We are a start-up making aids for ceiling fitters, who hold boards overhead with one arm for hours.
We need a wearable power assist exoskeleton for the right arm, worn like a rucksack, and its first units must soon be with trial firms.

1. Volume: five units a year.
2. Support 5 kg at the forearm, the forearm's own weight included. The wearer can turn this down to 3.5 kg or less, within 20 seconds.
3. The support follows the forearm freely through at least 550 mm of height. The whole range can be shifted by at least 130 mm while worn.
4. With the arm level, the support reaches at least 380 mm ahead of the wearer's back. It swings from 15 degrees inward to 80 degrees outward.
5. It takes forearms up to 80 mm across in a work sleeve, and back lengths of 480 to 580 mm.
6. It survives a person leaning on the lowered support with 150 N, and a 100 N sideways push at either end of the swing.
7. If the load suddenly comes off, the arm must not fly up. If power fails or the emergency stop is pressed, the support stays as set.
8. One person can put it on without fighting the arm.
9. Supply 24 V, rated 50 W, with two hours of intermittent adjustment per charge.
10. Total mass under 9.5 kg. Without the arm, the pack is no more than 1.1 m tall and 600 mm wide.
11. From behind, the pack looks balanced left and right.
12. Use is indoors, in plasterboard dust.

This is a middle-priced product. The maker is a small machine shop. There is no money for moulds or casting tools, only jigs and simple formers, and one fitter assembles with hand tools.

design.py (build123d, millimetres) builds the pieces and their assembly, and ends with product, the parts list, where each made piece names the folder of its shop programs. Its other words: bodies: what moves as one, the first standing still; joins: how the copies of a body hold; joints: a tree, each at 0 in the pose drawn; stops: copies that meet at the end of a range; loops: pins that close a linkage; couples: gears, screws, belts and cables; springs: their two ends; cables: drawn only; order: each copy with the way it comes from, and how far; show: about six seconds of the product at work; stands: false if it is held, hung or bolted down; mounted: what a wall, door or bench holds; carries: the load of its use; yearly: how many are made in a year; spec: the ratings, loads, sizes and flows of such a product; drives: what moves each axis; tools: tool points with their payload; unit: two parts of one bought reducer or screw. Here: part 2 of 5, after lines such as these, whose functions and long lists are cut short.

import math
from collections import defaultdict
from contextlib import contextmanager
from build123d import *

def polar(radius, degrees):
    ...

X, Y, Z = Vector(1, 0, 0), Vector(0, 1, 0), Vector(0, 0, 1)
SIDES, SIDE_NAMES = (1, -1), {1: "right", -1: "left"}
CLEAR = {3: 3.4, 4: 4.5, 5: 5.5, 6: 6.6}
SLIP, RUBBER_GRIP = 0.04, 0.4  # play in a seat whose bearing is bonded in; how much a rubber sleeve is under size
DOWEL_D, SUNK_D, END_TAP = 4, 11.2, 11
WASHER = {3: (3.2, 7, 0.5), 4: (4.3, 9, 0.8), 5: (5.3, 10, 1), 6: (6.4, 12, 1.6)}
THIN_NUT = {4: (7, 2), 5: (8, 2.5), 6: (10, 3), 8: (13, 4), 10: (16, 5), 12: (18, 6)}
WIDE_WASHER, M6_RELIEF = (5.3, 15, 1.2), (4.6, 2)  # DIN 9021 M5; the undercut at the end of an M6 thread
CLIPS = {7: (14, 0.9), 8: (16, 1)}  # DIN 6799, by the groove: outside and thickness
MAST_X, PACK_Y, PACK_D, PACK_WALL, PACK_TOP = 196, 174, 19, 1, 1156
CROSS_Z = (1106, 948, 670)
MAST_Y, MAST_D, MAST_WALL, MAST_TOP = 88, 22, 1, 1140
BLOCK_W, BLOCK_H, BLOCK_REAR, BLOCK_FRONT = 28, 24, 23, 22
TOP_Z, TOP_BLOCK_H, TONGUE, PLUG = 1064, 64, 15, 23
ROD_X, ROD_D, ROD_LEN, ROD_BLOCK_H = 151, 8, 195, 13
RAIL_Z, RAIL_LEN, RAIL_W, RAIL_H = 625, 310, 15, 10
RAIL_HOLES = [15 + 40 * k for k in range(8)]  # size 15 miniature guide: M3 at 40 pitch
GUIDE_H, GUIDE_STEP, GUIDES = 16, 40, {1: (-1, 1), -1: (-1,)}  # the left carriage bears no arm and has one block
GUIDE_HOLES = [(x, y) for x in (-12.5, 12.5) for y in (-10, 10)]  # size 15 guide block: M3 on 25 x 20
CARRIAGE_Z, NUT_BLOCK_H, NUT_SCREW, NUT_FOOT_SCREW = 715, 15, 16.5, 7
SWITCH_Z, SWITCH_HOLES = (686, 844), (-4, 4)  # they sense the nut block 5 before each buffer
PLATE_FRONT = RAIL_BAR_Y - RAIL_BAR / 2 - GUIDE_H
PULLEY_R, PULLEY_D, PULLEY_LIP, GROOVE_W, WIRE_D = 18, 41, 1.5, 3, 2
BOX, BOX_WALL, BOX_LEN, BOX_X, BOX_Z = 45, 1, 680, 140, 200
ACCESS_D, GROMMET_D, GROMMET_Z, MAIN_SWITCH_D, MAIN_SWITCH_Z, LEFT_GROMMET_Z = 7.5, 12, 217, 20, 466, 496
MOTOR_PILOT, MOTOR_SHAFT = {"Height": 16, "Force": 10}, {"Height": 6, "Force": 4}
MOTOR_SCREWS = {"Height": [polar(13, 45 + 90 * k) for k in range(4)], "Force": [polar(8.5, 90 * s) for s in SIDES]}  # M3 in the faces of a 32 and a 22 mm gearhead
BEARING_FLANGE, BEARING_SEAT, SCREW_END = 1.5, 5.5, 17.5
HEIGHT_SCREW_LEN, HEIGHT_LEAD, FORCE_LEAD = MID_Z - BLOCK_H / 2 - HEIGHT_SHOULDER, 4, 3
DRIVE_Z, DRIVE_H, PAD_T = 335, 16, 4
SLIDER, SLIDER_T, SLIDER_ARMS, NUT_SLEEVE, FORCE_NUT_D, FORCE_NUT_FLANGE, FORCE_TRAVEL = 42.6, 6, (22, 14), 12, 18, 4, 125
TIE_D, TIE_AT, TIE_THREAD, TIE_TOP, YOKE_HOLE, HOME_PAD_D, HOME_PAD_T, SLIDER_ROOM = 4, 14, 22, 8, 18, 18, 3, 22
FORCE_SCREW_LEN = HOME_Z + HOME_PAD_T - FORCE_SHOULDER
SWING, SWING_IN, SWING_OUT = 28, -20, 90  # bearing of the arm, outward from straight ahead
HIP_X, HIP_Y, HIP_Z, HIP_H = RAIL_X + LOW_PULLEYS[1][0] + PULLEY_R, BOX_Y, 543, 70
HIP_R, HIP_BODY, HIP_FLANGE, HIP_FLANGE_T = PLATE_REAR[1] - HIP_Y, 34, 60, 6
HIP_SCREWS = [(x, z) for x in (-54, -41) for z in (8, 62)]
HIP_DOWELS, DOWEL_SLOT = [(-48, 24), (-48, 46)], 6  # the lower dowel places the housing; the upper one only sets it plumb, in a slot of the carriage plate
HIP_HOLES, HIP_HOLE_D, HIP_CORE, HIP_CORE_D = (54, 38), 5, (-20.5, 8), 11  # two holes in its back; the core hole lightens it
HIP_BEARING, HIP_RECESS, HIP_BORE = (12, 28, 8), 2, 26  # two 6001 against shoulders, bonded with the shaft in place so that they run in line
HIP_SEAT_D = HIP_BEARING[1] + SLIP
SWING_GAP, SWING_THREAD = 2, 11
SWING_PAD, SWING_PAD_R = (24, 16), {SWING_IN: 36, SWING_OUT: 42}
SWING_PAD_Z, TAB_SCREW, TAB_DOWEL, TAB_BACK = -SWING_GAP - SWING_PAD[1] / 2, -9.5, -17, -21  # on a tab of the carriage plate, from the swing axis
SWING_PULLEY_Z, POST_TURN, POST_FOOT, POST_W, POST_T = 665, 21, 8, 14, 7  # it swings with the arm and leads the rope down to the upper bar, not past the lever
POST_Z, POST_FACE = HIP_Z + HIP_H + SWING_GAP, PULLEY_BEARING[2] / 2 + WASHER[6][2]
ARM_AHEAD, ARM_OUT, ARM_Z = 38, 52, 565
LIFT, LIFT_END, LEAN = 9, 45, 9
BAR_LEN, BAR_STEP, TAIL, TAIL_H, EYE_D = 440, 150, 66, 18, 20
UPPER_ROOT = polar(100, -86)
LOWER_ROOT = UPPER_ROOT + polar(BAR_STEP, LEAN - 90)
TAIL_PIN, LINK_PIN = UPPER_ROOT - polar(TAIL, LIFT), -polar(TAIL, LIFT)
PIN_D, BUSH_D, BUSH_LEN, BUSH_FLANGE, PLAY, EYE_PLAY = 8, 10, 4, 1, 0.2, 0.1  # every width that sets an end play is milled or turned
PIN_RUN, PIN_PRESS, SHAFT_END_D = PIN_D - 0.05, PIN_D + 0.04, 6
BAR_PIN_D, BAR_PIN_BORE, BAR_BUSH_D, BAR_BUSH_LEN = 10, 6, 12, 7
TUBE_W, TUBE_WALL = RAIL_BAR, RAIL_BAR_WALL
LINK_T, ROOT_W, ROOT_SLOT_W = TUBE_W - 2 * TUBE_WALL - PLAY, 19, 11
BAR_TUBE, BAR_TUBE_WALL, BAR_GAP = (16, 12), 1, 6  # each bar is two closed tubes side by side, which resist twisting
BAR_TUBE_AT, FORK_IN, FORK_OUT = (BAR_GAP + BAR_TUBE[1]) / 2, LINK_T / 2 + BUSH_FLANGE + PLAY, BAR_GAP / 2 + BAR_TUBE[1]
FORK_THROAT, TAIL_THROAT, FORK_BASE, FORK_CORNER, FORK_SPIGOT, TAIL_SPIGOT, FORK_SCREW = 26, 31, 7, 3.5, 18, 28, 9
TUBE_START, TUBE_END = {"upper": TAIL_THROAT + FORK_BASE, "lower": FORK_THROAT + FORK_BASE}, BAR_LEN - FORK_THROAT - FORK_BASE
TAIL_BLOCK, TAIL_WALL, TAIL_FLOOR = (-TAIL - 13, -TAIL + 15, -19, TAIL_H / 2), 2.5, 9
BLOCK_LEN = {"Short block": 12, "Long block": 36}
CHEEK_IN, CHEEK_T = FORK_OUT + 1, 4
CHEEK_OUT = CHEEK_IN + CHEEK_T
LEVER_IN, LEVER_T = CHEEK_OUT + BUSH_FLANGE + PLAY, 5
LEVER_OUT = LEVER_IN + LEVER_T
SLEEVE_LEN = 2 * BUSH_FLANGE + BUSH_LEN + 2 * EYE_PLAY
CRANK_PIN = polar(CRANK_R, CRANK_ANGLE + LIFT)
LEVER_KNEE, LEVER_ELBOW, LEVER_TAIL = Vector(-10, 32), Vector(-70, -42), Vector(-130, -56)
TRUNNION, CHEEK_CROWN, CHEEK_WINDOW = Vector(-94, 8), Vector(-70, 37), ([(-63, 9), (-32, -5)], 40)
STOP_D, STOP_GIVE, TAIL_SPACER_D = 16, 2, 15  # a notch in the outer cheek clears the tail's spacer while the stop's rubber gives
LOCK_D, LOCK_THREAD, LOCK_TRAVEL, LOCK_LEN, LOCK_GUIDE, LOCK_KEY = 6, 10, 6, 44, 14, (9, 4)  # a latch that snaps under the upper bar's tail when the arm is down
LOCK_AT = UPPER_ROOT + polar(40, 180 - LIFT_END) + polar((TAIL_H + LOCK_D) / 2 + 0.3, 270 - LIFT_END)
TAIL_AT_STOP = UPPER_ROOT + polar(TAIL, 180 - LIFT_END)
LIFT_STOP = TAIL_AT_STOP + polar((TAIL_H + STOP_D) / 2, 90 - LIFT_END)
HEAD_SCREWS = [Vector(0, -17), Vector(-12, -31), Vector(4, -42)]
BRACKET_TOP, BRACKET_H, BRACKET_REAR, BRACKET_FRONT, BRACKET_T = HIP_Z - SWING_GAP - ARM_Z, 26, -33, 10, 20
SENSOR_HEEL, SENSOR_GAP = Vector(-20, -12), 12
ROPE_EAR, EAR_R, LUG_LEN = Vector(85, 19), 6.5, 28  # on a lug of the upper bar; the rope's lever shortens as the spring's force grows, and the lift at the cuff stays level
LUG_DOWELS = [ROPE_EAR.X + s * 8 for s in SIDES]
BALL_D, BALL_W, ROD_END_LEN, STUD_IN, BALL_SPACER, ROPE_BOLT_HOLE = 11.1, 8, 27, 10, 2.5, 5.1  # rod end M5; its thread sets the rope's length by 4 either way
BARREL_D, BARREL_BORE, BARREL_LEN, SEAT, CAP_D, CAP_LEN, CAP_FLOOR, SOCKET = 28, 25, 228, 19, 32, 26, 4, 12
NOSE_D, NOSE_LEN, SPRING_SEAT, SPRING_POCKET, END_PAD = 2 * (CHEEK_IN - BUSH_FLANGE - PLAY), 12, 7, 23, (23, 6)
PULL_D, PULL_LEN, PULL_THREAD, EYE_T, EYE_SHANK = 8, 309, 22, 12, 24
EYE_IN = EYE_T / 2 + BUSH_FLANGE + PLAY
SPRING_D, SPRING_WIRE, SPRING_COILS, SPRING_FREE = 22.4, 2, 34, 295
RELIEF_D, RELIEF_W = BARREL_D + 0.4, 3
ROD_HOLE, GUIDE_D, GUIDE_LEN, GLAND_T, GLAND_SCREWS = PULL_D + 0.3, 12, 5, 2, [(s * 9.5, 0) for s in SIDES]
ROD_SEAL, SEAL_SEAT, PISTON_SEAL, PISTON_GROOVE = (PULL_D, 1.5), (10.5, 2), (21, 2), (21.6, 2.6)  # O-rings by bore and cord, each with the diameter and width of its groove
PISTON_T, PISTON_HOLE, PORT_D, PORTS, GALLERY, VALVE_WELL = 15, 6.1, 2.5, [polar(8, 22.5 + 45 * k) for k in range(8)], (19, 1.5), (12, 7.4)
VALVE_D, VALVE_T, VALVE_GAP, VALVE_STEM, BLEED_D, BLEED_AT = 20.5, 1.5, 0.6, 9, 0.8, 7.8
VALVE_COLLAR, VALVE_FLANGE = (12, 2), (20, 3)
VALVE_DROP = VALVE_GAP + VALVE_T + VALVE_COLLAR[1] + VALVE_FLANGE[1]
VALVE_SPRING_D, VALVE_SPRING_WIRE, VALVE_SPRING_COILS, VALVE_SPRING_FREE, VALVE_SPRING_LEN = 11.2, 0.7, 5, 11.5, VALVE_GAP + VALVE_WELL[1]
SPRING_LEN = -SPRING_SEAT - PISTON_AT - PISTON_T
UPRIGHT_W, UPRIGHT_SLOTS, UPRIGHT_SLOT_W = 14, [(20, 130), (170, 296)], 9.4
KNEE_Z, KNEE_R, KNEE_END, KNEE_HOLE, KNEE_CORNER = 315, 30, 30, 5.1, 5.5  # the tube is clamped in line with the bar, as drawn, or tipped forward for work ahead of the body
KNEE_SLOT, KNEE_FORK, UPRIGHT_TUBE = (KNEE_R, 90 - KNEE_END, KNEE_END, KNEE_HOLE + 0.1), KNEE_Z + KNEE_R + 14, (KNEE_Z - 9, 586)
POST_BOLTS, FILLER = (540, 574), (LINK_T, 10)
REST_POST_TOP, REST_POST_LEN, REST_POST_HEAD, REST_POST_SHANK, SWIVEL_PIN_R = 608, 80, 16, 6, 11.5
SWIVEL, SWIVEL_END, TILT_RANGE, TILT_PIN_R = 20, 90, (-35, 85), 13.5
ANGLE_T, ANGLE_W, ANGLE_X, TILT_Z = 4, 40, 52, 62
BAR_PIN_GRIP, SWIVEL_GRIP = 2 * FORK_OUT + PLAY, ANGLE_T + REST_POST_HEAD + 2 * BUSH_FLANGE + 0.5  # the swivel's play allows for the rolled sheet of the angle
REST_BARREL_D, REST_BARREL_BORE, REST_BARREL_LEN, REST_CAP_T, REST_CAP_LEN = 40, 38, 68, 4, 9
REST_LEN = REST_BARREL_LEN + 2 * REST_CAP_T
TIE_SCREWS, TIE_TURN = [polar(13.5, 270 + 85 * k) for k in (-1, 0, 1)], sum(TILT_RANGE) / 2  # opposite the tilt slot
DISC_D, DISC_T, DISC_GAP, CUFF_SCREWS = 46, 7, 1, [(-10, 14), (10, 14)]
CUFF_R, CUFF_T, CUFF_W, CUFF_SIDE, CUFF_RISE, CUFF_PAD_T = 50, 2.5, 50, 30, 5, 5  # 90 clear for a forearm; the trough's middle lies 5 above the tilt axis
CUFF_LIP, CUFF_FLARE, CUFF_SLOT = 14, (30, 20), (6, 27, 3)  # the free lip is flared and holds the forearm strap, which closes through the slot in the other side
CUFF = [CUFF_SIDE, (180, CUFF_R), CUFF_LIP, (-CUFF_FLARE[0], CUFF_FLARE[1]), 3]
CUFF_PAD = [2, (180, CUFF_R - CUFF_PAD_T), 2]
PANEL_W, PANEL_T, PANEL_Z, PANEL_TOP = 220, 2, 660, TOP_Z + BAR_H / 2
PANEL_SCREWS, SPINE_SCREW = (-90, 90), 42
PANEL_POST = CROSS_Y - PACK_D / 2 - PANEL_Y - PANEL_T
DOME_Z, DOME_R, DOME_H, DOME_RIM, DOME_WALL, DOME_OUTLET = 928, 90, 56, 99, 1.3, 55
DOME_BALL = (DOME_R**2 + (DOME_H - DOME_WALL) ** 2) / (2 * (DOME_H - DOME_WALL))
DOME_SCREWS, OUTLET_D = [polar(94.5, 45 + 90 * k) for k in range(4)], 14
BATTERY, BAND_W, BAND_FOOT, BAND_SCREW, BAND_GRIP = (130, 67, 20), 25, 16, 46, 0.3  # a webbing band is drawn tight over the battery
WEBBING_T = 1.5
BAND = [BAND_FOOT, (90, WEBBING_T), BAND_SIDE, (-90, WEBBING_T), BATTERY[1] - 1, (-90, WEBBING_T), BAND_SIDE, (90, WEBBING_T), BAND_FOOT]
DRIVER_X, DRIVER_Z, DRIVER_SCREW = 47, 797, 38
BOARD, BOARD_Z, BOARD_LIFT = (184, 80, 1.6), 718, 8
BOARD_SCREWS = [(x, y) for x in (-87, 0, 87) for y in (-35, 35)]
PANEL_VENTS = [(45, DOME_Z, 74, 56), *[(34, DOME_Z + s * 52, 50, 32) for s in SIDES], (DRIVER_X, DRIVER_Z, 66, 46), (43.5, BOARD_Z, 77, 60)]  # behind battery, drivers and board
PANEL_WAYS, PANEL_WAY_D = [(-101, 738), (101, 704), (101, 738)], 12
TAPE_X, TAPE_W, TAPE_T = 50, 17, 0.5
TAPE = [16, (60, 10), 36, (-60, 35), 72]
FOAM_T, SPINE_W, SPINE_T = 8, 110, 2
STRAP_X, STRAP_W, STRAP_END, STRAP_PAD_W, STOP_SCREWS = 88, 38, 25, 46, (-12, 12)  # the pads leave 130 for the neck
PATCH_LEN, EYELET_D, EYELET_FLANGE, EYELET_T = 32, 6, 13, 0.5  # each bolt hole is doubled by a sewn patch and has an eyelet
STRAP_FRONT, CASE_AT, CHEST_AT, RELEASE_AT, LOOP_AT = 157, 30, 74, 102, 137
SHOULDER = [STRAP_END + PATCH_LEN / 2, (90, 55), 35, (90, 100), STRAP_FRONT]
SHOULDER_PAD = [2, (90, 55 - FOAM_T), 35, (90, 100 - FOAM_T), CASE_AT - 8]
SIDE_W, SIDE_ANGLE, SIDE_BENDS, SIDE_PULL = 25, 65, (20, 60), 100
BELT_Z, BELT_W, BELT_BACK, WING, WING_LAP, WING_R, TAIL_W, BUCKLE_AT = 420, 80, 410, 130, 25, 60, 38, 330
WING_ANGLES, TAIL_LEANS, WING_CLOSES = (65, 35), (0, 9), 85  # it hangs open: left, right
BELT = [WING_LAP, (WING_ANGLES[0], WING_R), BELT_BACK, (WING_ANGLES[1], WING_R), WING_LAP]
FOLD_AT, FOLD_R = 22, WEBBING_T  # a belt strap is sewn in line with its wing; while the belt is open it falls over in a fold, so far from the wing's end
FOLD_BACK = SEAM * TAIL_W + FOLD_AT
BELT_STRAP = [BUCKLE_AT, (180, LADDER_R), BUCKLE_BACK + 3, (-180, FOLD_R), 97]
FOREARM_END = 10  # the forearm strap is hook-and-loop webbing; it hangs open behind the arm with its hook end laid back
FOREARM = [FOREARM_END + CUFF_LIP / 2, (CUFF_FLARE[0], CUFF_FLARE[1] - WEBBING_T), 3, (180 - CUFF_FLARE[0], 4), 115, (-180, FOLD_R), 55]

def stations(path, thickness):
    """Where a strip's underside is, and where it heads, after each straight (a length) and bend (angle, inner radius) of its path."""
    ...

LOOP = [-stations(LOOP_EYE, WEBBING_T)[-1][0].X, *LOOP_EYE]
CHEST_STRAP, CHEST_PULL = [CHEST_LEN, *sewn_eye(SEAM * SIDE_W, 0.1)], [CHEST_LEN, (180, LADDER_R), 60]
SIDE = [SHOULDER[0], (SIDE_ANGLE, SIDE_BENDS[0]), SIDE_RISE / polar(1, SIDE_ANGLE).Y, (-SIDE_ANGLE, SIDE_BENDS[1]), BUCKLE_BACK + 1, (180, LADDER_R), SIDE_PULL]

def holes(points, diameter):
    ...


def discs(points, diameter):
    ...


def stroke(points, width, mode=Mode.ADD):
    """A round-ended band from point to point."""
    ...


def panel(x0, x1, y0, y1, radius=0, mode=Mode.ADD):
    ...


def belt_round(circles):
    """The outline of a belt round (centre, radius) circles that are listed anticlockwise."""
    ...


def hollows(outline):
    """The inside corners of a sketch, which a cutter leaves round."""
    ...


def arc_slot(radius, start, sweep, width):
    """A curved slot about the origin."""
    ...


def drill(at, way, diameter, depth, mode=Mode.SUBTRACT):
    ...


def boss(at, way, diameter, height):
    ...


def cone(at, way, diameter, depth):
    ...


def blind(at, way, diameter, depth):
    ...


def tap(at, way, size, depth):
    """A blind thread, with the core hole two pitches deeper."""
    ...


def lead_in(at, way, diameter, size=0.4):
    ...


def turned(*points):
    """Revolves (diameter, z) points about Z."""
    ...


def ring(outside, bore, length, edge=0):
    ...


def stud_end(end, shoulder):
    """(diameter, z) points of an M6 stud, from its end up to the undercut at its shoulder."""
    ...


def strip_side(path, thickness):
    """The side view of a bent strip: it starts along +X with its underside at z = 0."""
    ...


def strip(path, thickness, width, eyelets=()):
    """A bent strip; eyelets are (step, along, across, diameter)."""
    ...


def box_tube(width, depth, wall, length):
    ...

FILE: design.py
# Hip


def make_hip_housing():
    flange, seat = HIP_R - HIP_FLANGE_T, HIP_RECESS + HIP_BEARING[2]
    heel = Vector(-HIP_BODY, flange)
    tangent = polar(HIP_R, math.degrees(math.atan2(heel.Y, heel.X) + math.acos(HIP_R / heel.length)))
    with BuildPart() as p:
        with BuildSketch() as plan:
            Circle(HIP_R)
            Polygon((0, HIP_R), (-HIP_FLANGE, HIP_R), (-HIP_FLANGE, flange), heel, tangent, (0, 0), align=None)
            fillet(plan.vertices().sort_by_distance(heel)[0], 8.5)
            Circle(HIP_BORE / 2, mode=Mode.SUBTRACT)
            holes([HIP_CORE], HIP_CORE_D)
        extrude(amount=HIP_H)
        for z in HIP_HOLES:
            drill(Z * z, -Y, HIP_HOLE_D, HIP_R)
        for end, way in ((Z * 0, Z), (Z * HIP_H, -Z)):
            drill(end, way, HIP_SEAT_D, seat)
            lead_in(end, way, HIP_SEAT_D)
        for points, diameter in ((HIP_SCREWS, CLEAR[5]), (HIP_DOWELS, DOWEL_D)):
            for x, z in points:
                drill((x, HIP_R, z), -Y, diameter, HIP_FLANGE_T)
    return p.part


def make_swing_buffer():
    return patch(*SWING_PAD, PAD_T, 1)


BRACKET_FACE = CHEEK_OUT - ARM_OUT
INNER_STOP = Rot(0, 0, 90 - SWING_IN) * Pos(SWING_PAD_R[SWING_IN], BRACKET_FACE + BRACKET_T + PAD_T)  # the seat of the pad that the bracket's inner face meets


def make_swing_stop():
    """It stands on the front of the carriage plate's tab and passes beside the rail; built about the swing axis."""
    foot = PLATE_FRONT - HIP_Y
    near, far, back = ((INNER_STOP * Pos(s * SWING_PAD[0] / 2, y)).position for s, y in ((-1, 0), (1, 0), (1, 4)))
    with BuildPart() as p:
        with BuildSketch():
            Polygon((TAB_BACK, foot), (near.X, foot), near, far, back, (TAB_BACK, foot + 9), align=None)
        extrude(amount=SWING_PAD[1] / 2, both=True)
        tap((TAB_SCREW, foot, 0), Y, 5, 12)
        blind((TAB_DOWEL, foot, 0), Y, DOWEL_D, 7)
    return p.part


BEARING_GAP = HIP_H - 2 * (HIP_RECESS + HIP_BEARING[2])
SHAFT_GRIP = POST_FOOT + HIP_H + 2 * SWING_GAP + BRACKET_H


def make_inner_spacer():
    return ring(16, 12.2, BEARING_GAP, 0.3)


def make_swing_ring():
    return ring(16, 12.2, HIP_RECESS + SWING_GAP, 0.3)


def make_swing_shaft():
    """From quenched and tempered bar, about 30 HRC, and hollow for the sensor lead; it ends in M12 x 1, whose nut is tightened to 15 N m."""
    end = -SHAFT_GRIP - 8
    with BuildPart() as p:
        turned((7.5, end), (10.6, end), (12, end + 0.7), (12, 0), (17, 0), (17, 3.5), (16, 4), (7.5, 4))
    return p.part


def make_swing_bracket():
    """Built about the swing axis: X forward, Y inward, the top at z = 0. Its inner face ends the swing inward, its lug outward."""
    face, inner, rear, front = BRACKET_FACE, BRACKET_FACE + BRACKET_T, BRACKET_REAR + ARM_AHEAD, BRACKET_FRONT + ARM_AHEAD
    hub, tip = HIP_R - PAD_T, -SWING_PAD_R[SWING_OUT] - SWING_PAD[0] / 2
    with BuildPart() as p:
        with BuildSketch() as plan:
            Polygon((rear, face), (front, face), (front, inner), (hub, inner), (hub, 0), polar(hub, 210), align=None)
            Circle(hub)
            fillet(hollows(plan), 5.5)
            Circle(HIP_BEARING[0] / 2, mode=Mode.SUBTRACT)
        extrude(amount=-BRACKET_H)
        with BuildSketch(Rot(0, 0, SWING_OUT - 90)) as lug:
            Polygon((0, hub), (tip, hub), (tip, hub - 4), (0, -6), align=None)
            Circle(hub)
            fillet(hollows(lug), 5.5)
            Circle(HIP_BEARING[0] / 2, mode=Mode.SUBTRACT)
        extrude(amount=-SWING_PAD[1])
        for at in (*HEAD_SCREWS[1:], LIFT_STOP):
            tap((at.X + ARM_AHEAD, face, at.Y - BRACKET_TOP), Y, 5, 12)
    return p.part


def make_cable_post():
    """Clamped under the swing shaft's head. The rope lies in the plane y = 0 with the axis, and so puts no torque on it."""
    back, axle = POST_FACE + POST_T, SWING_PULLEY_Z - POST_Z
    with BuildPart() as p:
        with BuildSketch() as foot:
            Circle(back)
            panel(0, PULLEY_R + POST_W / 2, -back, -POST_FACE)
            fillet(foot.vertices().sort_by_distance((back, -POST_FACE, 0))[0], 6.5)
            Circle(HIP_BEARING[0] / 2, mode=Mode.SUBTRACT)
        extrude(amount=POST_FOOT)
        with BuildSketch(Plane.XY.offset(POST_FOOT)):
            panel(PULLEY_R - POST_W / 2, PULLEY_R + POST_W / 2, -back, -POST_FACE)
        extrude(amount=axle + 6 - POST_FOOT)
        drill((PULLEY_R, -back, axle), Y, 6, POST_T)
    return p.part


def cheek(outer):
    with BuildPart() as p:
        with BuildSketch():
            belt_round([((0, 0), 17), (CHEEK_CROWN, 8), (TRUNNION, 13), (LIFT_STOP, 9), (HEAD_SCREWS[2], 10)])
            stroke(*CHEEK_WINDOW, Mode.SUBTRACT)
            if outer:
                holes([TAIL_AT_STOP], TAIL_SPACER_D + 2 * STOP_GIVE)
            else:
                stroke([LIFT_STOP, LOCK_AT], 12)
                discs([LOCK_AT], 17)
                holes([LOCK_AT], LOCK_THREAD)
            holes([(0, 0), TRUNNION], BUSH_D)
            holes([*HEAD_SCREWS[0 if outer else 1:], LIFT_STOP], CLEAR[5])
        extrude(amount=CHEEK_T)
        for at in (*HEAD_SCREWS, LIFT_STOP) if outer else ():
            cone(at + Z * CHEEK_T, -Z, SUNK_D, SUNK_D / 2)
    return p.part


def make_inner_cheek():
    return cheek(False)


def make_outer_cheek():
    return cheek(True)


def make_packer():
    with BuildPart() as p:
        with BuildSketch():
            belt_round([(at, 8) for at in HEAD_SCREWS])
            holes(HEAD_SCREWS, CLEAR[5])
        extrude(amount=CHEEK_IN - LINK_T / 2)
    return p.part


def make_root_link():
    with BuildPart() as p:
        with BuildSketch() as outline:
            belt_round([(at, 8) for at in HEAD_SCREWS])
            belt_round([(HEAD_SCREWS[2], 8), (UPPER_ROOT, EYE_D / 2 + 1)])
            stroke([UPPER_ROOT, LOWER_ROOT], ROOT_W)
            discs([LOWER_ROOT], EYE_D + 2)
            stroke([LOWER_ROOT, LOWER_ROOT + SENSOR_HEEL], 8)
            fillet(hollows(outline), 6.5)
            stroke([UPPER_ROOT + polar(along, LEAN - 90) for along in (18, BAR_STEP - 18)], ROOT_SLOT_W, Mode.SUBTRACT)
            holes([UPPER_ROOT, LOWER_ROOT], BAR_BUSH_D)
            holes(HEAD_SCREWS[:1], 5)
            holes(HEAD_SCREWS[1:], CLEAR[5])
            holes([LOWER_ROOT + SENSOR_HEEL], 4)
        extrude(amount=LINK_T)
    return p.part


def make_stop_spacer():
    return ring(10, CLEAR[5], 2 * CHEEK_IN, 0.3)


def make_stop_sleeve():
    return ring(STOP_D, 10 - RUBBER_GRIP, 2 * CHEEK_IN - 2)


# Parallelogram and lever


def bar_tube(bar):
    """It lies along X from the bar's root pin; one tube serves both sides of the bar."""
    start = TUBE_START[bar]
    with BuildPart() as p:
        add(box_tube(*BAR_TUBE, BAR_TUBE_WALL, TUBE_END - start).moved(Plane.YZ.offset(start).location))
        for x in (start + FORK_SCREW, TUBE_END - FORK_SCREW):
            drill((x, 0, 0), Z, CLEAR[4], BAR_TUBE[1])
        for x in LUG_DOWELS if bar == "upper" else ():
            drill((x, 0, -BAR_TUBE[1]), Z, DOWEL_D, 2 * BAR_TUBE[1])
    return p.part


def make_upper_tube():
    return bar_tube("upper")


def make_lower_tube():
    return bar_tube("lower")


def fork_side(throat, eye, tail):
    """The side view of a fork, up to the shoulder that the tubes stand on."""
    shoulder = Vector(throat + FORK_BASE, BAR_TUBE[0] / 2)
    tangent = polar(eye / 2, math.degrees(math.atan2(shoulder.Y, shoulder.X) + math.acos(eye / 2 / shoulder.length)))
    with BuildSketch(mode=Mode.PRIVATE) as side:
        Circle(eye / 2)
        Polygon(*[(at.X, -at.Y) for at in (tangent, shoulder)], shoulder, tangent, align=None)
        if tail:
            panel(-TAIL, 0, -TAIL_H / 2, TAIL_H / 2)
            panel(*TAIL_BLOCK)
            fillet(side.vertices().group_by(Axis.X)[0], 2)
            fillet(hollows(side), 6.5)
        Circle(BAR_PIN_D / 2, mode=Mode.SUBTRACT)
    return side.sketch


def fork(throat, spigot, eye, tail=False):
    """The end of a bar, about its pin. The tubes are bonded on its two spigots and screwed to them."""
    base, fit = throat + FORK_BASE, [size - 2 * BAR_TUBE_WALL - PLAY for size in BAR_TUBE]
    with BuildPart() as p:
        extrude(fork_side(throat, eye, tail), FORK_OUT, both=True)
        with BuildSketch(Plane.XZ):
            panel(TAIL_BLOCK[1] if tail else -eye, throat, -FORK_IN, FORK_IN, FORK_CORNER)
        extrude(amount=eye, both=True, mode=Mode.SUBTRACT)
        with BuildSketch(Plane.YZ.offset(base)), GridLocations(0, 2 * BAR_TUBE_AT, 1, 2):
            RectangleRounded(*fit, 1)
        extrude(amount=spigot)
        drill((base + FORK_SCREW, 0, -FORK_OUT), Z, 4, 2 * FORK_OUT)
        if tail:
            with BuildSketch(Plane.XY.offset(FORK_OUT - TAIL_FLOOR)):
                panel(*[edge + inward * TAIL_WALL for edge, inward in zip(TAIL_BLOCK, SIDES * 2)], 6.5)
            extrude(amount=-2 * FORK_OUT, mode=Mode.SUBTRACT)
            drill((-TAIL, 0, FORK_OUT), -Z, 5, TAIL_FLOOR)
    return p.part


def make_bar_fork():
    return fork(FORK_THROAT, FORK_SPIGOT, EYE_D)


def make_tail_fork():
    """It runs on behind the root link, which passes through its window, and ends in the tail block."""
    return fork(TAIL_THROAT, TAIL_SPIGOT, EYE_D + 2, tail=True)


def bar_block(length):
    with BuildPart() as p:
        Box(length, BAR_TUBE[0], BAR_GAP)
    return p.part


def make_short_block():
    return bar_block(BLOCK_LEN["Short block"])


def make_long_block():
    return bar_block(BLOCK_LEN["Long block"])


def make_rope_lug():
    """Bonded and dowelled between the upper tubes."""
    left, right, edge = ROPE_EAR.X - LUG_LEN / 2 + 1, ROPE_EAR.X + LUG_LEN / 2 - 1, BAR_TUBE[0] / 2 - 1
    with BuildPart() as p:
        with BuildSketch():
            belt_round([((left, -edge), 1), ((right, -edge), 1), ((right, edge), 1), (ROPE_EAR, EAR_R), ((left, edge), 1)])
            holes([(x, 0) for x in LUG_DOWELS], DOWEL_D)
            holes([ROPE_EAR], ROPE_BOLT_HOLE)
        extrude(amount=BAR_GAP / 2, both=True)
    return p.part


def make_ball_spacer():
    return ring(7, ROPE_BOLT_HOLE, BALL_SPACER)


def make_tail_spacer():
    return ring(TAIL_SPACER_D, CLEAR[5], LEVER_OUT - FORK_OUT, 0.3)


def bush(bore, outside, length=BUSH_LEN):
    with BuildPart() as p:
        turned((bore, -length), (outside - 0.4, -length), (outside + 0.04, -length + 0.5), (outside + 0.04, 0), (outside + 4, 0), (outside + 4, BUSH_FLANGE), (bore, BUSH_FLANGE))
    return p.part


def make_bush():
    return bush(PIN_D, BUSH_D)


def make_bar_bush():
    return bush(BAR_PIN_D, BAR_BUSH_D, BAR_BUSH_LEN)


PINS = {"Pin": ("Clip", 7, SWIVEL_GRIP), "Bar pin": ("Bar clip", 8, BAR_PIN_GRIP)}  # each with its clip, the diameter of its groove and the length up to it
PIN_HEAD = 2


def headed_pin(piece, diameter, seat, bore=0):
    """Pressed into its seat under the head; the groove takes a DIN 6799 clip."""
    _, root, grip = PINS[piece]
    run, press, groove = diameter - PIN_D + PIN_RUN, diameter - PIN_D + PIN_PRESS, -grip - CLIPS[root][1] - 0.05
    end, head = groove - 1.8, diameter + 5
    with BuildPart() as p:
        turned((0, end), (diameter - 1, end), (run, end + 0.5), (run, groove), (root, groove), (root, -grip), (run, -grip), (run, -seat), (press, -seat + 0.3),
               (press, 0), (head, 0), (head, PIN_HEAD - 1), (head - 2, PIN_HEAD), (0, PIN_HEAD))
        if bore:
            blind(Z * end, Z, bore, -end - 2)
    return p.part


def make_pin():
    return headed_pin("Pin", PIN_D, ANGLE_T)


def make_bar_pin():
    return headed_pin("Bar pin", BAR_PIN_D, FORK_OUT - FORK_IN, BAR_PIN_BORE)


def make_lever():
    with BuildPart() as p:
        with BuildSketch():
            stroke([CRANK_PIN, LEVER_KNEE, LEVER_ELBOW, LEVER_TAIL], 19)
            stroke([LEVER_KNEE, (0, 0)], 22)
            stroke([LINK_PIN, (LEVER_KNEE + LEVER_ELBOW * 2) / 3], 17)
            holes([(0, 0), CRANK_PIN], SHAFT_END_D)
            holes([LINK_PIN], 5)
            holes([LEVER_TAIL], CLEAR[5])
        extrude(amount=LEVER_T)
    return p.part


def make_crank():
    with BuildPart() as p:
        with BuildSketch():
            belt_round([((0, 0), 8), (CRANK_PIN, 7)])
            holes([(0, 0), CRANK_PIN], SHAFT_END_D)
        extrude(amount=LEVER_T)
    return p.part


def make_cross_shaft():
    end = LEVER_OUT - 0.5
    half = [(5.3, end), (SHAFT_END_D - 0.03, end - 0.35), (SHAFT_END_D - 0.03, LEVER_IN), (PIN_RUN, LEVER_IN)]
    with BuildPart() as p:
        turned((0, end), *half, *[(d, -z) for d, z in half[::-1]], (0, -end))
        for s in SIDES:
            tap(Z * s * end, -Z * s, 4, END_TAP)
    return p.part


def make_eye_spacer():
    return ring(11, 8.1, LEVER_IN - EYE_IN, 0.3)


def make_pivot_sleeve():
    with BuildPart() as p:
        turned((5.2, 0), (12, 0), (12, BUSH_FLANGE), (PIN_RUN, BUSH_FLANGE), (PIN_RUN, SLEEVE_LEN - 0.3), (PIN_RUN - 0.6, SLEEVE_LEN), (5.2, SLEEVE_LEN))
    return p.part


def make_short_link():
    ends = [(0, 0), UPPER_ROOT]
    with BuildPart() as p:
        with BuildSketch():
            stroke(ends, 13)
            discs(ends, 18)
            holes(ends, BUSH_D)
        extrude(amount=BUSH_LEN)
    return p.part


def make_lever_knob():
    return ring(14, 5, 12, 1.5)


def make_sensor_spacer():
    return ring(8, CLEAR[4], SENSOR_GAP, 0.3)


# Spring cylinder; the barrel is threaded M28 x 1 at both ends, and threads and trunnions are set with sealant.
# It is filled with 85 ml of ISO VG 10 oil, so the piston stays covered when the wearer stoops. The oil, 73 g, is not drawn
# The piston is a speed valve. At working speeds its ports stand open and drag with 2 N at most at the cuff. If the arm loses its load, the oil draws the
# disc shut within 7 degrees of lift, at any height, and the cuff creeps up on the bleed hole at 0.1 to 0.2 m/s; the disc opens again as soon as the cuff is pressed down.


def make_barrel():
    with BuildPart() as p:
        add(ring(BARREL_D, BARREL_BORE, BARREL_LEN, 0.6))
        lead_in((0, 0, BARREL_LEN), -Z, BARREL_BORE)  # for the piston's seal
    return p.part


def make_cylinder_head():
    mouth, guide = -SEAT - SOCKET, NOSE_LEN - GUIDE_LEN
    seal = guide - SEAL_SEAT[1]
    with BuildPart() as p:
        turned((ROD_HOLE, seal), (SEAL_SEAT[0], seal), (SEAL_SEAT[0], guide), (GUIDE_D, guide), (GUIDE_D, NOSE_LEN - 0.4), (GUIDE_D + 0.8, NOSE_LEN),
               (NOSE_D - 4, NOSE_LEN), (NOSE_D, NOSE_LEN - 2), (NOSE_D, 2 - SEAT), (CAP_D, 2 - SEAT), (CAP_D, mouth + 0.5), (CAP_D - 1, mouth), (BARREL_D, mouth),
               (BARREL_D, -SEAT - RELIEF_W), (RELIEF_D, -SEAT - RELIEF_W), (RELIEF_D, -SEAT), (SPRING_POCKET, -SEAT), (SPRING_POCKET, -SPRING_SEAT), (ROD_HOLE, -SPRING_SEAT))
        drill((0, -NOSE_D, 0), Y, PIN_D, 2 * NOSE_D)
        for x, y in GLAND_SCREWS:
            tap((x, y, NOSE_LEN), -Z, 3, 7)
    return p.part


def make_cylinder_cap():
    seat = CAP_LEN - SOCKET
    with BuildPart() as p:
        turned((0, 0), (CAP_D - 3, 0), (CAP_D, 1.5), (CAP_D, 8), (CAP_D - 1.6, 8), (CAP_D - 1.6, 10), (CAP_D, 10), (CAP_D, CAP_LEN - 0.5), (CAP_D - 1, CAP_LEN), (BARREL_D, CAP_LEN),
               (BARREL_D, seat + RELIEF_W), (RELIEF_D, seat + RELIEF_W), (RELIEF_D, seat), (BARREL_BORE, seat), (BARREL_BORE, CAP_FLOOR), (0, CAP_FLOOR))
    return p.part


def make_end_pad():
    """The upper stop of the arm: the empty arm rests on it with 0.9 MPa at the hardest setting."""
    return ring(END_PAD[0], 0, END_PAD[1])


def make_rod_guide():
    return ring(GUIDE_D - 0.05, PULL_D + 0.1, GUIDE_LEN, 0.3)


def make_gland_plate():
    """It shuts guide and rod seal into the head."""
    with BuildPart() as p:
        with BuildSketch():
            Circle(NOSE_D / 2 - 2)
            Circle(PULL_D / 2 + 0.5, mode=Mode.SUBTRACT)
            holes(GLAND_SCREWS, CLEAR[3])
        extrude(amount=GLAND_T)
    return p.part


def make_trunnion():
    foot, skin = ROD_HOLE / 2 + 1.5, NOSE_D / 2 - 0.5
    with BuildPart() as p:
        turned((0, foot), (PIN_D - 0.6, foot), (PIN_PRESS, foot + 0.7), (PIN_PRESS, skin), (PIN_RUN, skin + 0.3), (PIN_RUN, CHEEK_OUT - 0.7), (PIN_D - 1, CHEEK_OUT - 0.2), (0, CHEEK_OUT - 0.2))
    return p.part


def make_pull_rod():
    """The thread in the eye sets the upper stop."""
    top = PULL_LEN - PULL_THREAD
    with BuildPart() as p:
        turned(*stud_end(0, PULL_THREAD), (PULL_D, PULL_THREAD), (PULL_D, top - 2), (6, top), (6, PULL_LEN - 0.7), (M6_RELIEF[0], PULL_LEN), (0, PULL_LEN))
    return p.part


def make_piston():
    """The valve disc seats on the rim of the gallery, at z = 0."""
    root, width = PISTON_GROOVE
    with BuildPart() as p:
        add(ring(BARREL_BORE - 0.25, PISTON_HOLE, PISTON_T, 0.6))
        add(ring(BARREL_BORE, root, width).moved(Pos(0, 0, (PISTON_T - width) / 2)), mode=Mode.SUBTRACT)
        for recess in (GALLERY, VALVE_WELL):
            drill((0, 0, 0), Z, *recess)
        for at in PORTS:
            drill(at, Z, PORT_D, PISTON_T)
    return p.part


def make_valve_disc():
    with BuildPart() as p:
        add(ring(VALVE_D, VALVE_STEM, VALVE_T))
        drill((0, BLEED_AT, 0), Z, BLEED_D, VALVE_T)
    return p.part


def make_valve_nut():
    """It clamps the piston against the rod's shoulder and guides the disc; its flange has two holes for a pin spanner."""
    (flange, high), collar, stem, top = VALVE_FLANGE, VALVE_COLLAR[0], VALVE_STEM - 0.05, VALVE_DROP + VALVE_WELL[1]
    seat = high + VALVE_COLLAR[1]
    with BuildPart() as p:
        turned((6, 0), (flange - 2, 0), (flange, 1), (flange, high), (collar, high), (collar, seat), (stem, seat), (stem, top - 0.3), (stem - 0.6, top), (6, top))
        for s in SIDES:
            drill((0, s * BLEED_AT, 0), Z, PORT_D, high)
    return p.part


def make_valve_spring():
    """It holds the disc open with 1.5 N, up to a piston speed of 180 mm/s."""
    return ring(VALVE_SPRING_D, VALVE_SPRING_D - 2 * VALVE_SPRING_WIRE, VALVE_SPRING_LEN)


def make_rod_eye():
    with BuildPart() as p:
        with BuildSketch():
            belt_round([((0, 0), 9), ((-EYE_SHANK + 1, 5), 1), ((-EYE_SHANK + 1, -5), 1)])
            Circle(BUSH_D / 2, mode=Mode.SUBTRACT)
        extrude(amount=EYE_T / 2, both=True)
        tap((-EYE_SHANK, 0, 0), X, 6, 13)
        for s in SIDES:
            lead_in(Z * s * EYE_T / 2, -Z * s, BUSH_D)
    return p.part


def make_cylinder_spring():
    return ring(SPRING_D, SPRING_D - 2 * SPRING_WIRE, SPRING_LEN)


# Upright link and rest


def make_upright_bar():
    pins, knee = [(0, 0), (0, BAR_STEP)], Vector(0, KNEE_Z)
    with BuildPart() as p:
        with BuildSketch() as outline:
            panel(-UPRIGHT_W / 2, UPRIGHT_W / 2, 0, KNEE_Z)
            discs(pins, EYE_D + 2)
            belt_round([(at, UPRIGHT_W / 2) for at in (knee, *[knee + polar(KNEE_R, 90 - k * KNEE_END / 2) for k in (2, 1, 0)])])
            fillet(hollows(outline), 6.5)
            holes(pins, BAR_BUSH_D)
            holes([knee], KNEE_HOLE)
            add(Pos(knee) * arc_slot(*KNEE_SLOT), mode=Mode.SUBTRACT)
        extrude(amount=LINK_T)
        with BuildSketch(Plane.YZ):
            for start, end in UPRIGHT_SLOTS:
                stroke([(start, LINK_T / 2), (end, LINK_T / 2)], UPRIGHT_SLOT_W)
        extrude(amount=EYE_D, both=True, mode=Mode.SUBTRACT)
    return p.part

def make_upright_tube():
    """Its lower end is cut to a fork, which two bolts squeeze on the head of the upright bar."""
    start, end = UPRIGHT_TUBE
    with BuildPart() as p:
        add(box_tube(TUBE_W, TUBE_W, TUBE_WALL, end - start))
        with BuildSketch(Plane.XZ):
            panel(TUBE_WALL - TUBE_W / 2, TUBE_W / 2 - TUBE_WALL, -TUBE_W / 2, KNEE_FORK - start, KNEE_CORNER)
        extrude(amount=TUBE_W, both=True, mode=Mode.SUBTRACT)
        for heights, diameter in (((KNEE_Z, KNEE_Z + KNEE_R), KNEE_HOLE), (POST_BOLTS, CLEAR[4])):
            for z in heights:
                drill((TUBE_W, 0, z - start), -X, diameter, 2 * TUBE_W)
    return p.part


def make_tube_filler():
    """The rest post's screws clamp through it"""
    across, thickness = FILLER
    with BuildPart() as p:
        with BuildSketch():
            panel(POST_BOLTS[0] - 6, POST_BOLTS[1] + 6, -across / 2, across / 2, 1)
        extrude(amount=thickness)
        for z in POST_BOLTS:
            drill((z, -across / 2, thickness / 2), Y, CLEAR[4], across)
    return p.part


def make_rest_post():
    face, back = TUBE_W / 2, TUBE_W / 2 + REST_POST_SHANK
    with BuildPart() as p:
        with BuildSketch(Plane.XZ):
            panel(-16, back, -REST_POST_HEAD, 0)
            panel(face, back, -REST_POST_LEN, 0)
        extrude(amount=9, both=True)
        drill((0, 0, 0), -Z, BUSH_D, REST_POST_HEAD)
        drill((-SWIVEL_PIN_R, 0, 0), -Z, DOWEL_D, REST_POST_HEAD)
        for z in POST_BOLTS:
            drill((back, 0, z - REST_POST_TOP), -X, 4, REST_POST_SHANK)
    return p.part


ANGLE_FOOT, ANGLE_LEG = ANGLE_X - ANGLE_T, TILT_Z - 2 * ANGLE_T
ANGLE_PATH, TILT_HOLE = [ANGLE_FOOT, (90, ANGLE_T), ANGLE_LEG], 13
SWIVEL_SLOT = (SWIVEL_PIN_R, 180 - SWIVEL_END, 2 * SWIVEL_END, 4.2)
TILT_SLOT = (TILT_PIN_R, 90 + TILT_RANGE[0], TILT_RANGE[1] - TILT_RANGE[0], 4.2)
TILT_PLANE = Plane.YZ.offset(ANGLE_X).shift_origin((ANGLE_X, 0, TILT_Z))


def make_rest_angle():
    with BuildPart() as p:
        extrude(strip_side(ANGLE_PATH, ANGLE_T), ANGLE_W / 2, both=True)
        boss((0, 0, 0), Z, ANGLE_W, ANGLE_T)
        boss(TILT_PLANE.origin, X, ANGLE_W, ANGLE_T)
        drill((0, 0, 0), Z, PIN_D, ANGLE_T)
        drill(TILT_PLANE.origin, X, TILT_HOLE, ANGLE_T)
        extrude(arc_slot(*SWIVEL_SLOT), ANGLE_T, Z, mode=Mode.SUBTRACT)
        extrude(TILT_PLANE * arc_slot(*TILT_SLOT), ANGLE_T, X, mode=Mode.SUBTRACT)
        for at in TIE_SCREWS:
            drill(TILT_PLANE.from_local_coords(at.rotate(Axis.Z, TIE_TURN)), X, 4, ANGLE_T)
    return p.part


def make_rest_barrel():
    return ring(REST_BARREL_D, REST_BARREL_BORE, REST_BARREL_LEN)


def make_rest_cap():
    """Seat for a 688 bearing"""
    spigot = REST_BARREL_BORE - 0.15
    with BuildPart() as p:
        turned((16.8, 0), (REST_BARREL_D - 1, 0), (REST_BARREL_D, 0.5), (REST_BARREL_D, REST_CAP_T), (spigot, REST_CAP_T), (spigot, REST_CAP_LEN - 2.5), (spigot - 1, REST_CAP_LEN - 2),
               (13.5, REST_CAP_LEN - 2), (13.5, 5), (16 + SLIP, 5), (16 + SLIP, 0.38))
        for at in TIE_SCREWS:
            drill(at, Z, CLEAR[4], REST_CAP_LEN)
    return p.part


TILT_COLLAR = -ANGLE_T - DISC_GAP


def make_tilt_shaft():
    """The inner bearing starts at z = 0; the groove takes a DIN 6799 clip."""
    foot, groove = TILT_COLLAR - DISC_T, REST_LEN + PLAY
    end = groove + 2.7
    with BuildPart() as p:
        turned((0, foot), (PIN_D - 0.6, foot), (PIN_PRESS, foot + 0.7), (PIN_PRESS, TILT_COLLAR), (PIN_D, TILT_COLLAR), (PIN_D, groove), (7, groove), (7, groove + 0.95),
               (PIN_D, groove + 0.95), (PIN_D, end - 0.5), (PIN_D - 1, end), (0, end))
    return p.part


def make_tilt_spacer():
    return ring(10.5, 8.1, -TILT_COLLAR, 0.2)


def make_rest_disc():
    with BuildPart() as p:
        add(ring(DISC_D, PIN_D, DISC_T, 1))
        drill((0, TILT_PIN_R, 0), Z, DOWEL_D, DISC_T)
        for x, y in CUFF_SCREWS:
            drill((x, y, 0), Z, 4, DISC_T)
    return p.part


CUFF_EYELETS = [(0, CUFF_RISE + CUFF_SIDE - up, across, CLEAR[4]) for across, up in CUFF_SCREWS] + [(2, CUFF_LIP / 2, 0, CLEAR[4])]
FOREARM_EYELETS = [(0, FOREARM_END, 0, CLEAR[4])]


def cuff_slot():
    along, length, width = CUFF_SLOT
    with BuildSketch(mode=Mode.PRIVATE) as slot, Locations((along, 0)):
        SlotOverall(length, width, rotation=90)
    return slot.sketch


def make_cuff():
    with BuildPart() as p:
        add(strip(CUFF, CUFF_T, CUFF_W, CUFF_EYELETS))
        extrude(cuff_slot(), CUFF_T, mode=Mode.SUBTRACT)
    return p.part


def make_forearm_strap():
    return strip(FOREARM, WEBBING_T, SIDE_W, FOREARM_EYELETS)


def make_cuff_pad():
    return strip(CUFF_PAD, CUFF_PAD_T, CUFF_W)


# Panel, dome and board; their points are measured from the dome's centre

PANEL_M3 = ([(at.X, at.Y) for at in DOME_SCREWS] + [(0, s * BAND_SCREW) for s in SIDES] + [(x, y + BOARD_Z - DOME_Z) for x, y in BOARD_SCREWS]
            + [(s * DRIVER_X + e * DRIVER_SCREW, DRIVER_Z - DOME_Z) for s in SIDES for e in SIDES])
PANEL_M4 = [(x, TOP_Z - DOME_Z) for x in PANEL_SCREWS] + [(s * SPINE_SCREW, CROSS_Z[2] - DOME_Z) for s in SIDES]
DOME_OUTLET_WAY = Vector(0, *tuple(polar(1, 90 - DOME_OUTLET))[:2]).rotate(Axis.Z, 8)


def make_panel():
    with BuildPart() as p:
        with BuildSketch():
            panel(-PANEL_W / 2, PANEL_W / 2, PANEL_Z - DOME_Z, PANEL_TOP - DOME_Z, 4)
            for s in SIDES:
                for x, z, width, height in PANEL_VENTS:
                    with Locations((s * x, z - DOME_Z)):
                        RectangleRounded(width, height, 8, mode=Mode.SUBTRACT)
            holes(PANEL_M3, CLEAR[3])
            holes(PANEL_M4, CLEAR[4])
            holes([(x, z - DOME_Z) for x, z in PANEL_WAYS], PANEL_WAY_D)
        extrude(amount=PANEL_T)
    return p.part


def make_panel_post():
    with BuildPart() as p:
        add(ring(8, 0, PANEL_POST, 0.4))
        tap((0, 0, 0), Z, 4, END_TAP)
        tap(Z * PANEL_POST, -Z, 4, END_TAP)
    return p.part


def dome_form(inset):
    """The dome's outside, or with the wall as inset the shape that it is formed over."""
    with BuildPart() as p:
        with Locations((0, 0, DOME_H - DOME_BALL)):
            Sphere(DOME_BALL - inset)
        split(bisect_by=Plane.XY.offset(-1))
    return p.part


def make_dome():
    with BuildPart() as p:
        add(dome_form(0))
        split(bisect_by=Plane.XY)
        boss((0, 0, 0), Z, 2 * DOME_RIM, DOME_WALL)
        add(dome_form(DOME_WALL), mode=Mode.SUBTRACT)
        drill(Z * (DOME_H - DOME_BALL) + DOME_OUTLET_WAY * (DOME_BALL - 5), DOME_OUTLET_WAY, OUTLET_D, 7)
        for at in DOME_SCREWS:
            drill(at, Z, CLEAR[3], DOME_WALL)
    return p.part


BAND_HALF = stations(BAND, WEBBING_T)[-1][0].X / 2
BAND_EYELETS = [(0, BAND_HALF - BAND_SCREW, 0, CLEAR[3]), (8, BAND_FOOT - BAND_HALF + BAND_SCREW, 0, CLEAR[3])]


def make_battery_band():
    return strip(BAND, WEBBING_T, BAND_W, BAND_EYELETS)


def make_control_board():
    with BuildPart() as p:
        with BuildSketch():
            Rectangle(*BOARD[:2])
            holes(BOARD_SCREWS, 3.2)
        extrude(amount=BOARD[2])
    return p.part


def make_board_spacer():
    return ring(6, 3.2, BOARD_LIFT)


def make_tape():
    return strip(TAPE, TAPE_T, TAPE_W)


# Harness

SPINE_HALF = (CROSS_Z[1] - CROSS_Z[2]) / 2
STRAP_EYELETS = [(0, STRAP_END, 0, EYELET_D)]
CASE_HOLES, RELEASE_HOLES = ([(4, along, across, CLEAR[4]) for across in STOP_SCREWS] for along in (CASE_AT, RELEASE_AT))
STRAP_HOLES = {1: STRAP_EYELETS + CASE_HOLES + RELEASE_HOLES, -1: STRAP_EYELETS + CASE_HOLES}
BELT_EYELETS = [(2, BELT_BACK / 2 + s * MAST_X, 0, EYELET_D) for s in SIDES]


def make_back_plate():
    with BuildPart() as p:
        with BuildSketch():
            RectangleRounded(SPINE_W, 2 * SPINE_HALF + 20, 8)
            with GridLocations(0, 86, 1, 3):
                RectangleRounded(SPINE_W - 34, 70, 12, mode=Mode.SUBTRACT)
            holes([(s * SPINE_SCREW, e * SPINE_HALF) for s in SIDES for e in SIDES], CLEAR[4])
        extrude(amount=SPINE_T)
    return p.part


def patch(length, width, thickness, corner):
    with BuildPart() as p:
        with BuildSketch():
            RectangleRounded(length, width, corner)
        extrude(amount=thickness)
    return p.part


def make_back_pad():
    return patch(SPINE_W, 2 * SPINE_HALF - 16, FOAM_T, 12)


def make_right_strap():
    return strip(SHOULDER, WEBBING_T, STRAP_W, STRAP_HOLES[1])


def make_left_strap():
    return strip(SHOULDER, WEBBING_T, STRAP_W, STRAP_HOLES[-1])


def make_buckle_loop():
    """It turns round the fixed bar of a buckle, and takes the end of the shoulder strap between its legs."""
    return strip(LOOP, WEBBING_T, SIDE_W)


def make_side_strap():
    """It turns round the bar of its buckle, and is pulled tight by its free end."""
    return strip(SIDE, WEBBING_T, SIDE_W, STRAP_EYELETS)


def make_chest_strap():
    """It turns round the fixed bar of its buckle and is sewn to itself."""
    return strip(CHEST_STRAP, WEBBING_T, SIDE_W)


def make_chest_pull():
    """It turns round the ladder bar."""
    return strip(CHEST_PULL, WEBBING_T, SIDE_W)


def make_strap_patch():
    with BuildPart() as p:
        add(patch(PATCH_LEN, SIDE_W, WEBBING_T, 3))
        drill((0, 0, 0), Z, EYELET_D, WEBBING_T)
    return p.part


def make_shoulder_pad():
    return strip(SHOULDER_PAD, FOAM_T, STRAP_PAD_W)


def make_belt():
    return strip(BELT, WEBBING_T, BELT_W, BELT_EYELETS)


def make_belt_pad():
    return patch(2 * MAST_X - 18, BELT_W, FOAM_T, 8)


def make_hip_wing():
    return patch(WING, BELT_W, WEBBING_T, 10)


def make_wing_pad():
    return patch(WING, BELT_W, FOAM_T, 10)


def belt_fold(side):
    """A belt strap comes along X to its fold at the origin: the fold's bearing, how far the webbing moves along it, and the place from which it hangs."""
    line = -side * (90 - TAIL_LEANS[side > 0]) / 2
    shift = math.pi * (FOLD_R + WEBBING_T / 2) / abs(math.tan(math.radians(line)))
    return line, shift, Pos(polar(shift, line) + Z * (WEBBING_T + 2 * FOLD_R)) * Rot(0, 0, 2 * line)


def belt_strap(side):
    """It hangs from the open belt, turns round the ladder bar of its buckle, and its free end falls back over that. Worn, it runs straight on round the waist."""
    line, shift, hang = belt_fold(side)
    crease, middle = Plane(origin=(0, 0, 0), x_dir=polar(1, line), z_dir=polar(1, line - side * 90)), Z * (WEBBING_T + FOLD_R)
    with BuildPart() as p:
        with BuildSketch():
            panel(-FOLD_BACK, TAIL_W, -TAIL_W / 2, TAIL_W / 2)
        extrude(amount=WEBBING_T)
        add(hang * Pos(-TAIL_W, 0) * strip([TAIL_W + BELT_STRAP[0], *BELT_STRAP[1:]], WEBBING_T, TAIL_W))
        split(bisect_by=crease)
        edge = p.faces().filter_by(crease).sort_by(Axis.Z)[0]
        loft([edge.rotate(Axis(middle, crease.x_dir), side * 15 * k).translate(crease.x_dir * shift * k / 12) for k in range(13)])
    return p.part


def make_right_belt_strap():
    return belt_strap(1)


def make_left_belt_strap():
    return belt_strap(-1)


# Bought parts


def make_screw(standard, size, length):
    diameter, height, key = {"ISO4762": {3: (5.5, 3, 2.5), 4: (7, 4, 3), 5: (8.5, 5, 4)}, "ISO7380": {3: (5.7, 1.65, 2), 4: (7.6, 2.2, 2.5), 5: (9.5, 2.75, 3), 6: (10.5, 3.3, 4)},
                             "ISO10642": {5: (11.2, 0, 3)}, "ISO4026": {4: (4, 0, 2), 5: (5, 0, 2.5)}, "TAPPING": {2.9: (5.5, 2.4, 2), 4.2: (8, 3.4, 3)}}[standard][size]
    head = {"ISO4762": [(size, 0), (diameter, 0), (diameter, 0.9 * height), (0.9 * diameter, height)], "ISO10642": [(size, (size - diameter) / 2), (diameter, 0)], "ISO4026": [(size, 0)]}.get(
        standard, [(size, 0), (diameter, 0), (diameter, 0.15 * height), (0.8 * diameter, 0.65 * height), (0.52 * diameter, height)])
    with BuildPart() as p:
        turned((0, -length), (0.77 * size, -length), (size, 0.12 * size - length), *head, (0, height))
        with BuildSketch(Plane.XY.offset(height)):
            RegularPolygon(key / 2, 6, major_radius=False)
        extrude(amount=-0.38 * size, mode=Mode.SUBTRACT)
    return p.part


def make_nut(size, flats, height):
    with BuildPart() as p:
        with BuildSketch():
            RegularPolygon(flats / 2, 6, major_radius=False)
            Circle(size / 2, mode=Mode.SUBTRACT)
        extrude(amount=height)
    return p.part


def make_thin_nut(size):
    return make_nut(size, *THIN_NUT[size])


def make_washer(size):
    bore, outside, thickness = WASHER[size]
    return ring(outside, bore, thickness)


def make_o_ring(bore, cord):
    with BuildPart() as p:
        Torus((bore + cord) / 2, cord / 2)
    return p.part


def make_clip(groove):
    outside, thickness = CLIPS[groove]
    with BuildPart() as p:
        add(ring(outside, groove, thickness))
        with Locations((5, 0)):
            Box(10, groove - 1, 3, mode=Mode.SUBTRACT)
    return p.part


def make_inner_ring(bore, outside, width):
    return ring(bore + 0.32 * (outside - bore), bore, width)


def make_outer_ring(bore, outside, width, flange=0):
    """With its shields; a flange lies at z = 0."""
    inside, land = bore + 0.32 * (outside - bore) + 0.2, outside - 0.2 * (outside - bore)
    with BuildPart() as p:
        turned((inside, 0.3), (land, 0.3), (land, 0), (outside, 0), (outside, width), (land, width), (land, width - 0.3), (inside, width - 0.3))
        if flange:
            add(ring(outside + 3, land, flange))
    return p.part


def make_rail():
    with BuildPart() as p:
        with BuildSketch():
            panel(-RAIL_W / 2, RAIL_W / 2, -RAIL_H, 0)
            holes([(s * RAIL_W / 2, -7.5) for s in SIDES], 2.4)
        extrude(amount=RAIL_LEN)
        for z in RAIL_HOLES:
            drill((0, 0, z), -Y, 3.5, RAIL_H)
            drill((0, -RAIL_H, z), Y, 6, 4.5)
    return p.part


def make_guide_block():
    with BuildPart() as p:
        with BuildSketch():
            panel(-16, 16, -GUIDE_H, -4)
            panel(-RAIL_W / 2 - 0.05, RAIL_W / 2 + 0.05, -RAIL_H - 0.05, 0, mode=Mode.SUBTRACT)
            discs([(s * RAIL_W / 2, -7.5) for s in SIDES], 2.3)
        extrude(amount=21, both=True)
        for x, z in GUIDE_HOLES:
            drill((x, -GUIDE_H, z), Y, 3, 6)
    return p.part


def make_guide_rod():
    with BuildPart() as p:
        add(ring(ROD_D, 0, ROD_LEN, 0.5))
        drill(Z * ROD_LEN, -Z, 4, 12)
    return p.part


def gearmotor(drive, *body):
    """Encoder, motor and gearhead as (diameter, z) points, the face at z = 0."""
    pilot, bore = MOTOR_PILOT[drive], MOTOR_SHAFT[drive] + 0.1
    with BuildPart() as p:
        turned((0, body[0][1]), *body, (pilot, 0), (pilot, 2), (bore, 2), (bore, -8.1), (0, -8.1))
        for at in MOTOR_SCREWS[drive]:
            drill(at, -Z, 3, 6)
    return p.part


MOTOR_LEN = {"Height": 106, "Force": 76}


def make_height_motor():
    return gearmotor("Height", (26, -MOTOR_LEN["Height"]), (26, -92), (28, -92), (28, -34), (32, -34), (32, 0))


def make_force_motor():
    return gearmotor("Force", (16, -MOTOR_LEN["Force"]), (16, -67), (22, -67), (22, 0))


def make_motor_shaft(drive):
    with BuildPart() as p:
        boss(Z * -8, Z, MOTOR_SHAFT[drive], 27)
    return p.part


def make_coupling(drive):
    with BuildPart() as p:
        turned((MOTOR_SHAFT[drive], 0), (19, 0), (19, 22), (6, 22), (6, 10.5), (MOTOR_SHAFT[drive], 10.5))
    return p.part


def journal(block):
    """The driven end of a screw, under its shoulder at z = 0: 8 for the bearings, M8 for the nut, 6 for the coupling."""
    nut = -block - 2 * BEARING_FLANGE
    return [(0, nut - SCREW_END), (6, nut - SCREW_END), (6, nut - 6), (8, nut - 6), (8, 0), (12, 0)]


def make_height_screw():
    """Its thread is drawn as rings"""
    turns = range(HEIGHT_LEAD, int(HEIGHT_SCREW_LEN) - 2 * HEIGHT_LEAD, HEIGHT_LEAD)
    thread = [point for z in turns for point in ((16, z + 1.5), (12, z + 2), (12, z + 3.5), (16, z + HEIGHT_LEAD))]
    with BuildPart() as p:
        turned(*journal(BLOCK_H), (12, 2), (16, 3), *thread, (16, HEIGHT_SCREW_LEN - 3), (12, HEIGHT_SCREW_LEN - 2), (12, HEIGHT_SCREW_LEN), (8, HEIGHT_SCREW_LEN),
               (8, HEIGHT_SCREW_LEN + 7), (0, HEIGHT_SCREW_LEN + 7))
    return p.part


def make_force_screw():
    """Its thread is drawn plain"""
    with BuildPart() as p:
        turned(*journal(DRIVE_H), (12, FORCE_SCREW_LEN), (6, FORCE_SCREW_LEN), (6, FORCE_SCREW_LEN - 12), (0, FORCE_SCREW_LEN - 12))
    return p.part


def screw_nut(bore, sleeve, flange_w, flange_t, reach, screw):
    """The flange stands on z = 0, the sleeve hangs under it."""
    with BuildPart() as p:
        with BuildSketch():
            belt_round([((0, 0), flange_w / 2), ((reach, 0), 4.5)])
            belt_round([((0, 0), flange_w / 2), ((-reach, 0), 4.5)])
            holes([(s * reach, 0) for s in SIDES], CLEAR[screw])
        extrude(amount=flange_t)
        boss((0, 0, 0), -Z, sleeve, NUT_SLEEVE)
        drill(Z * flange_t, -Z, bore + 0.1, NUT_SLEEVE + flange_t)
    return p.part


def make_height_nut():
    return screw_nut(16, MAST_D - 0.05, 26, 5, NUT_SCREW, 4)


def make_force_nut():
    return screw_nut(12, FORCE_NUT_D, 24, FORCE_NUT_FLANGE, TIE_AT, 4)


def make_limit_switch():
    with BuildPart() as p:
        with BuildSketch():
            panel(-9, 9, -4, 4, 1)
            holes([(x, 0) for x in SWITCH_HOLES], 3.2)
        extrude(amount=7)
    return p.part


def make_angle_sensor():
    with BuildPart() as p:
        with BuildSketch():
            belt_round([((0, 0), 9), ((SENSOR_HEEL.length, 0), 5)])
            holes([(SENSOR_HEEL.length, 0)], CLEAR[4])
        extrude(amount=4)
        boss((0, 0, 0), Z, 16, 8)
    return p.part


def make_tube_plug(outside, wall):
    """Its ribs are drawn as one"""
    rib = outside - 2 * wall + 0.4
    with BuildPart() as p:
        turned((rib - 4, -8), (rib - 1.5, -8), (rib, -6), (rib, 0), (outside, 0), (outside - 1, 1.2), (0, 1.2), (0, -0.5), (rib - 4, -0.5))
    return p.part


def make_grommet():
    with BuildPart() as p:
        turned((9, -BOX_WALL - 1.5), (13.5, -BOX_WALL - 1.5), (13.5, -BOX_WALL), (GROMMET_D, -BOX_WALL), (GROMMET_D, 0), (16, 0), (16, 2), (9, 2))
    return p.part


def make_main_switch():
    with BuildPart() as p:
        turned((0, -16), (18, -16), (MAIN_SWITCH_D + 0.7, -BOX_WALL), (MAIN_SWITCH_D - 0.2, -BOX_WALL), (MAIN_SWITCH_D - 0.2, 0), (23, 0), (22, 2), (17, 2), (15, 8), (0, 9))
    return p.part
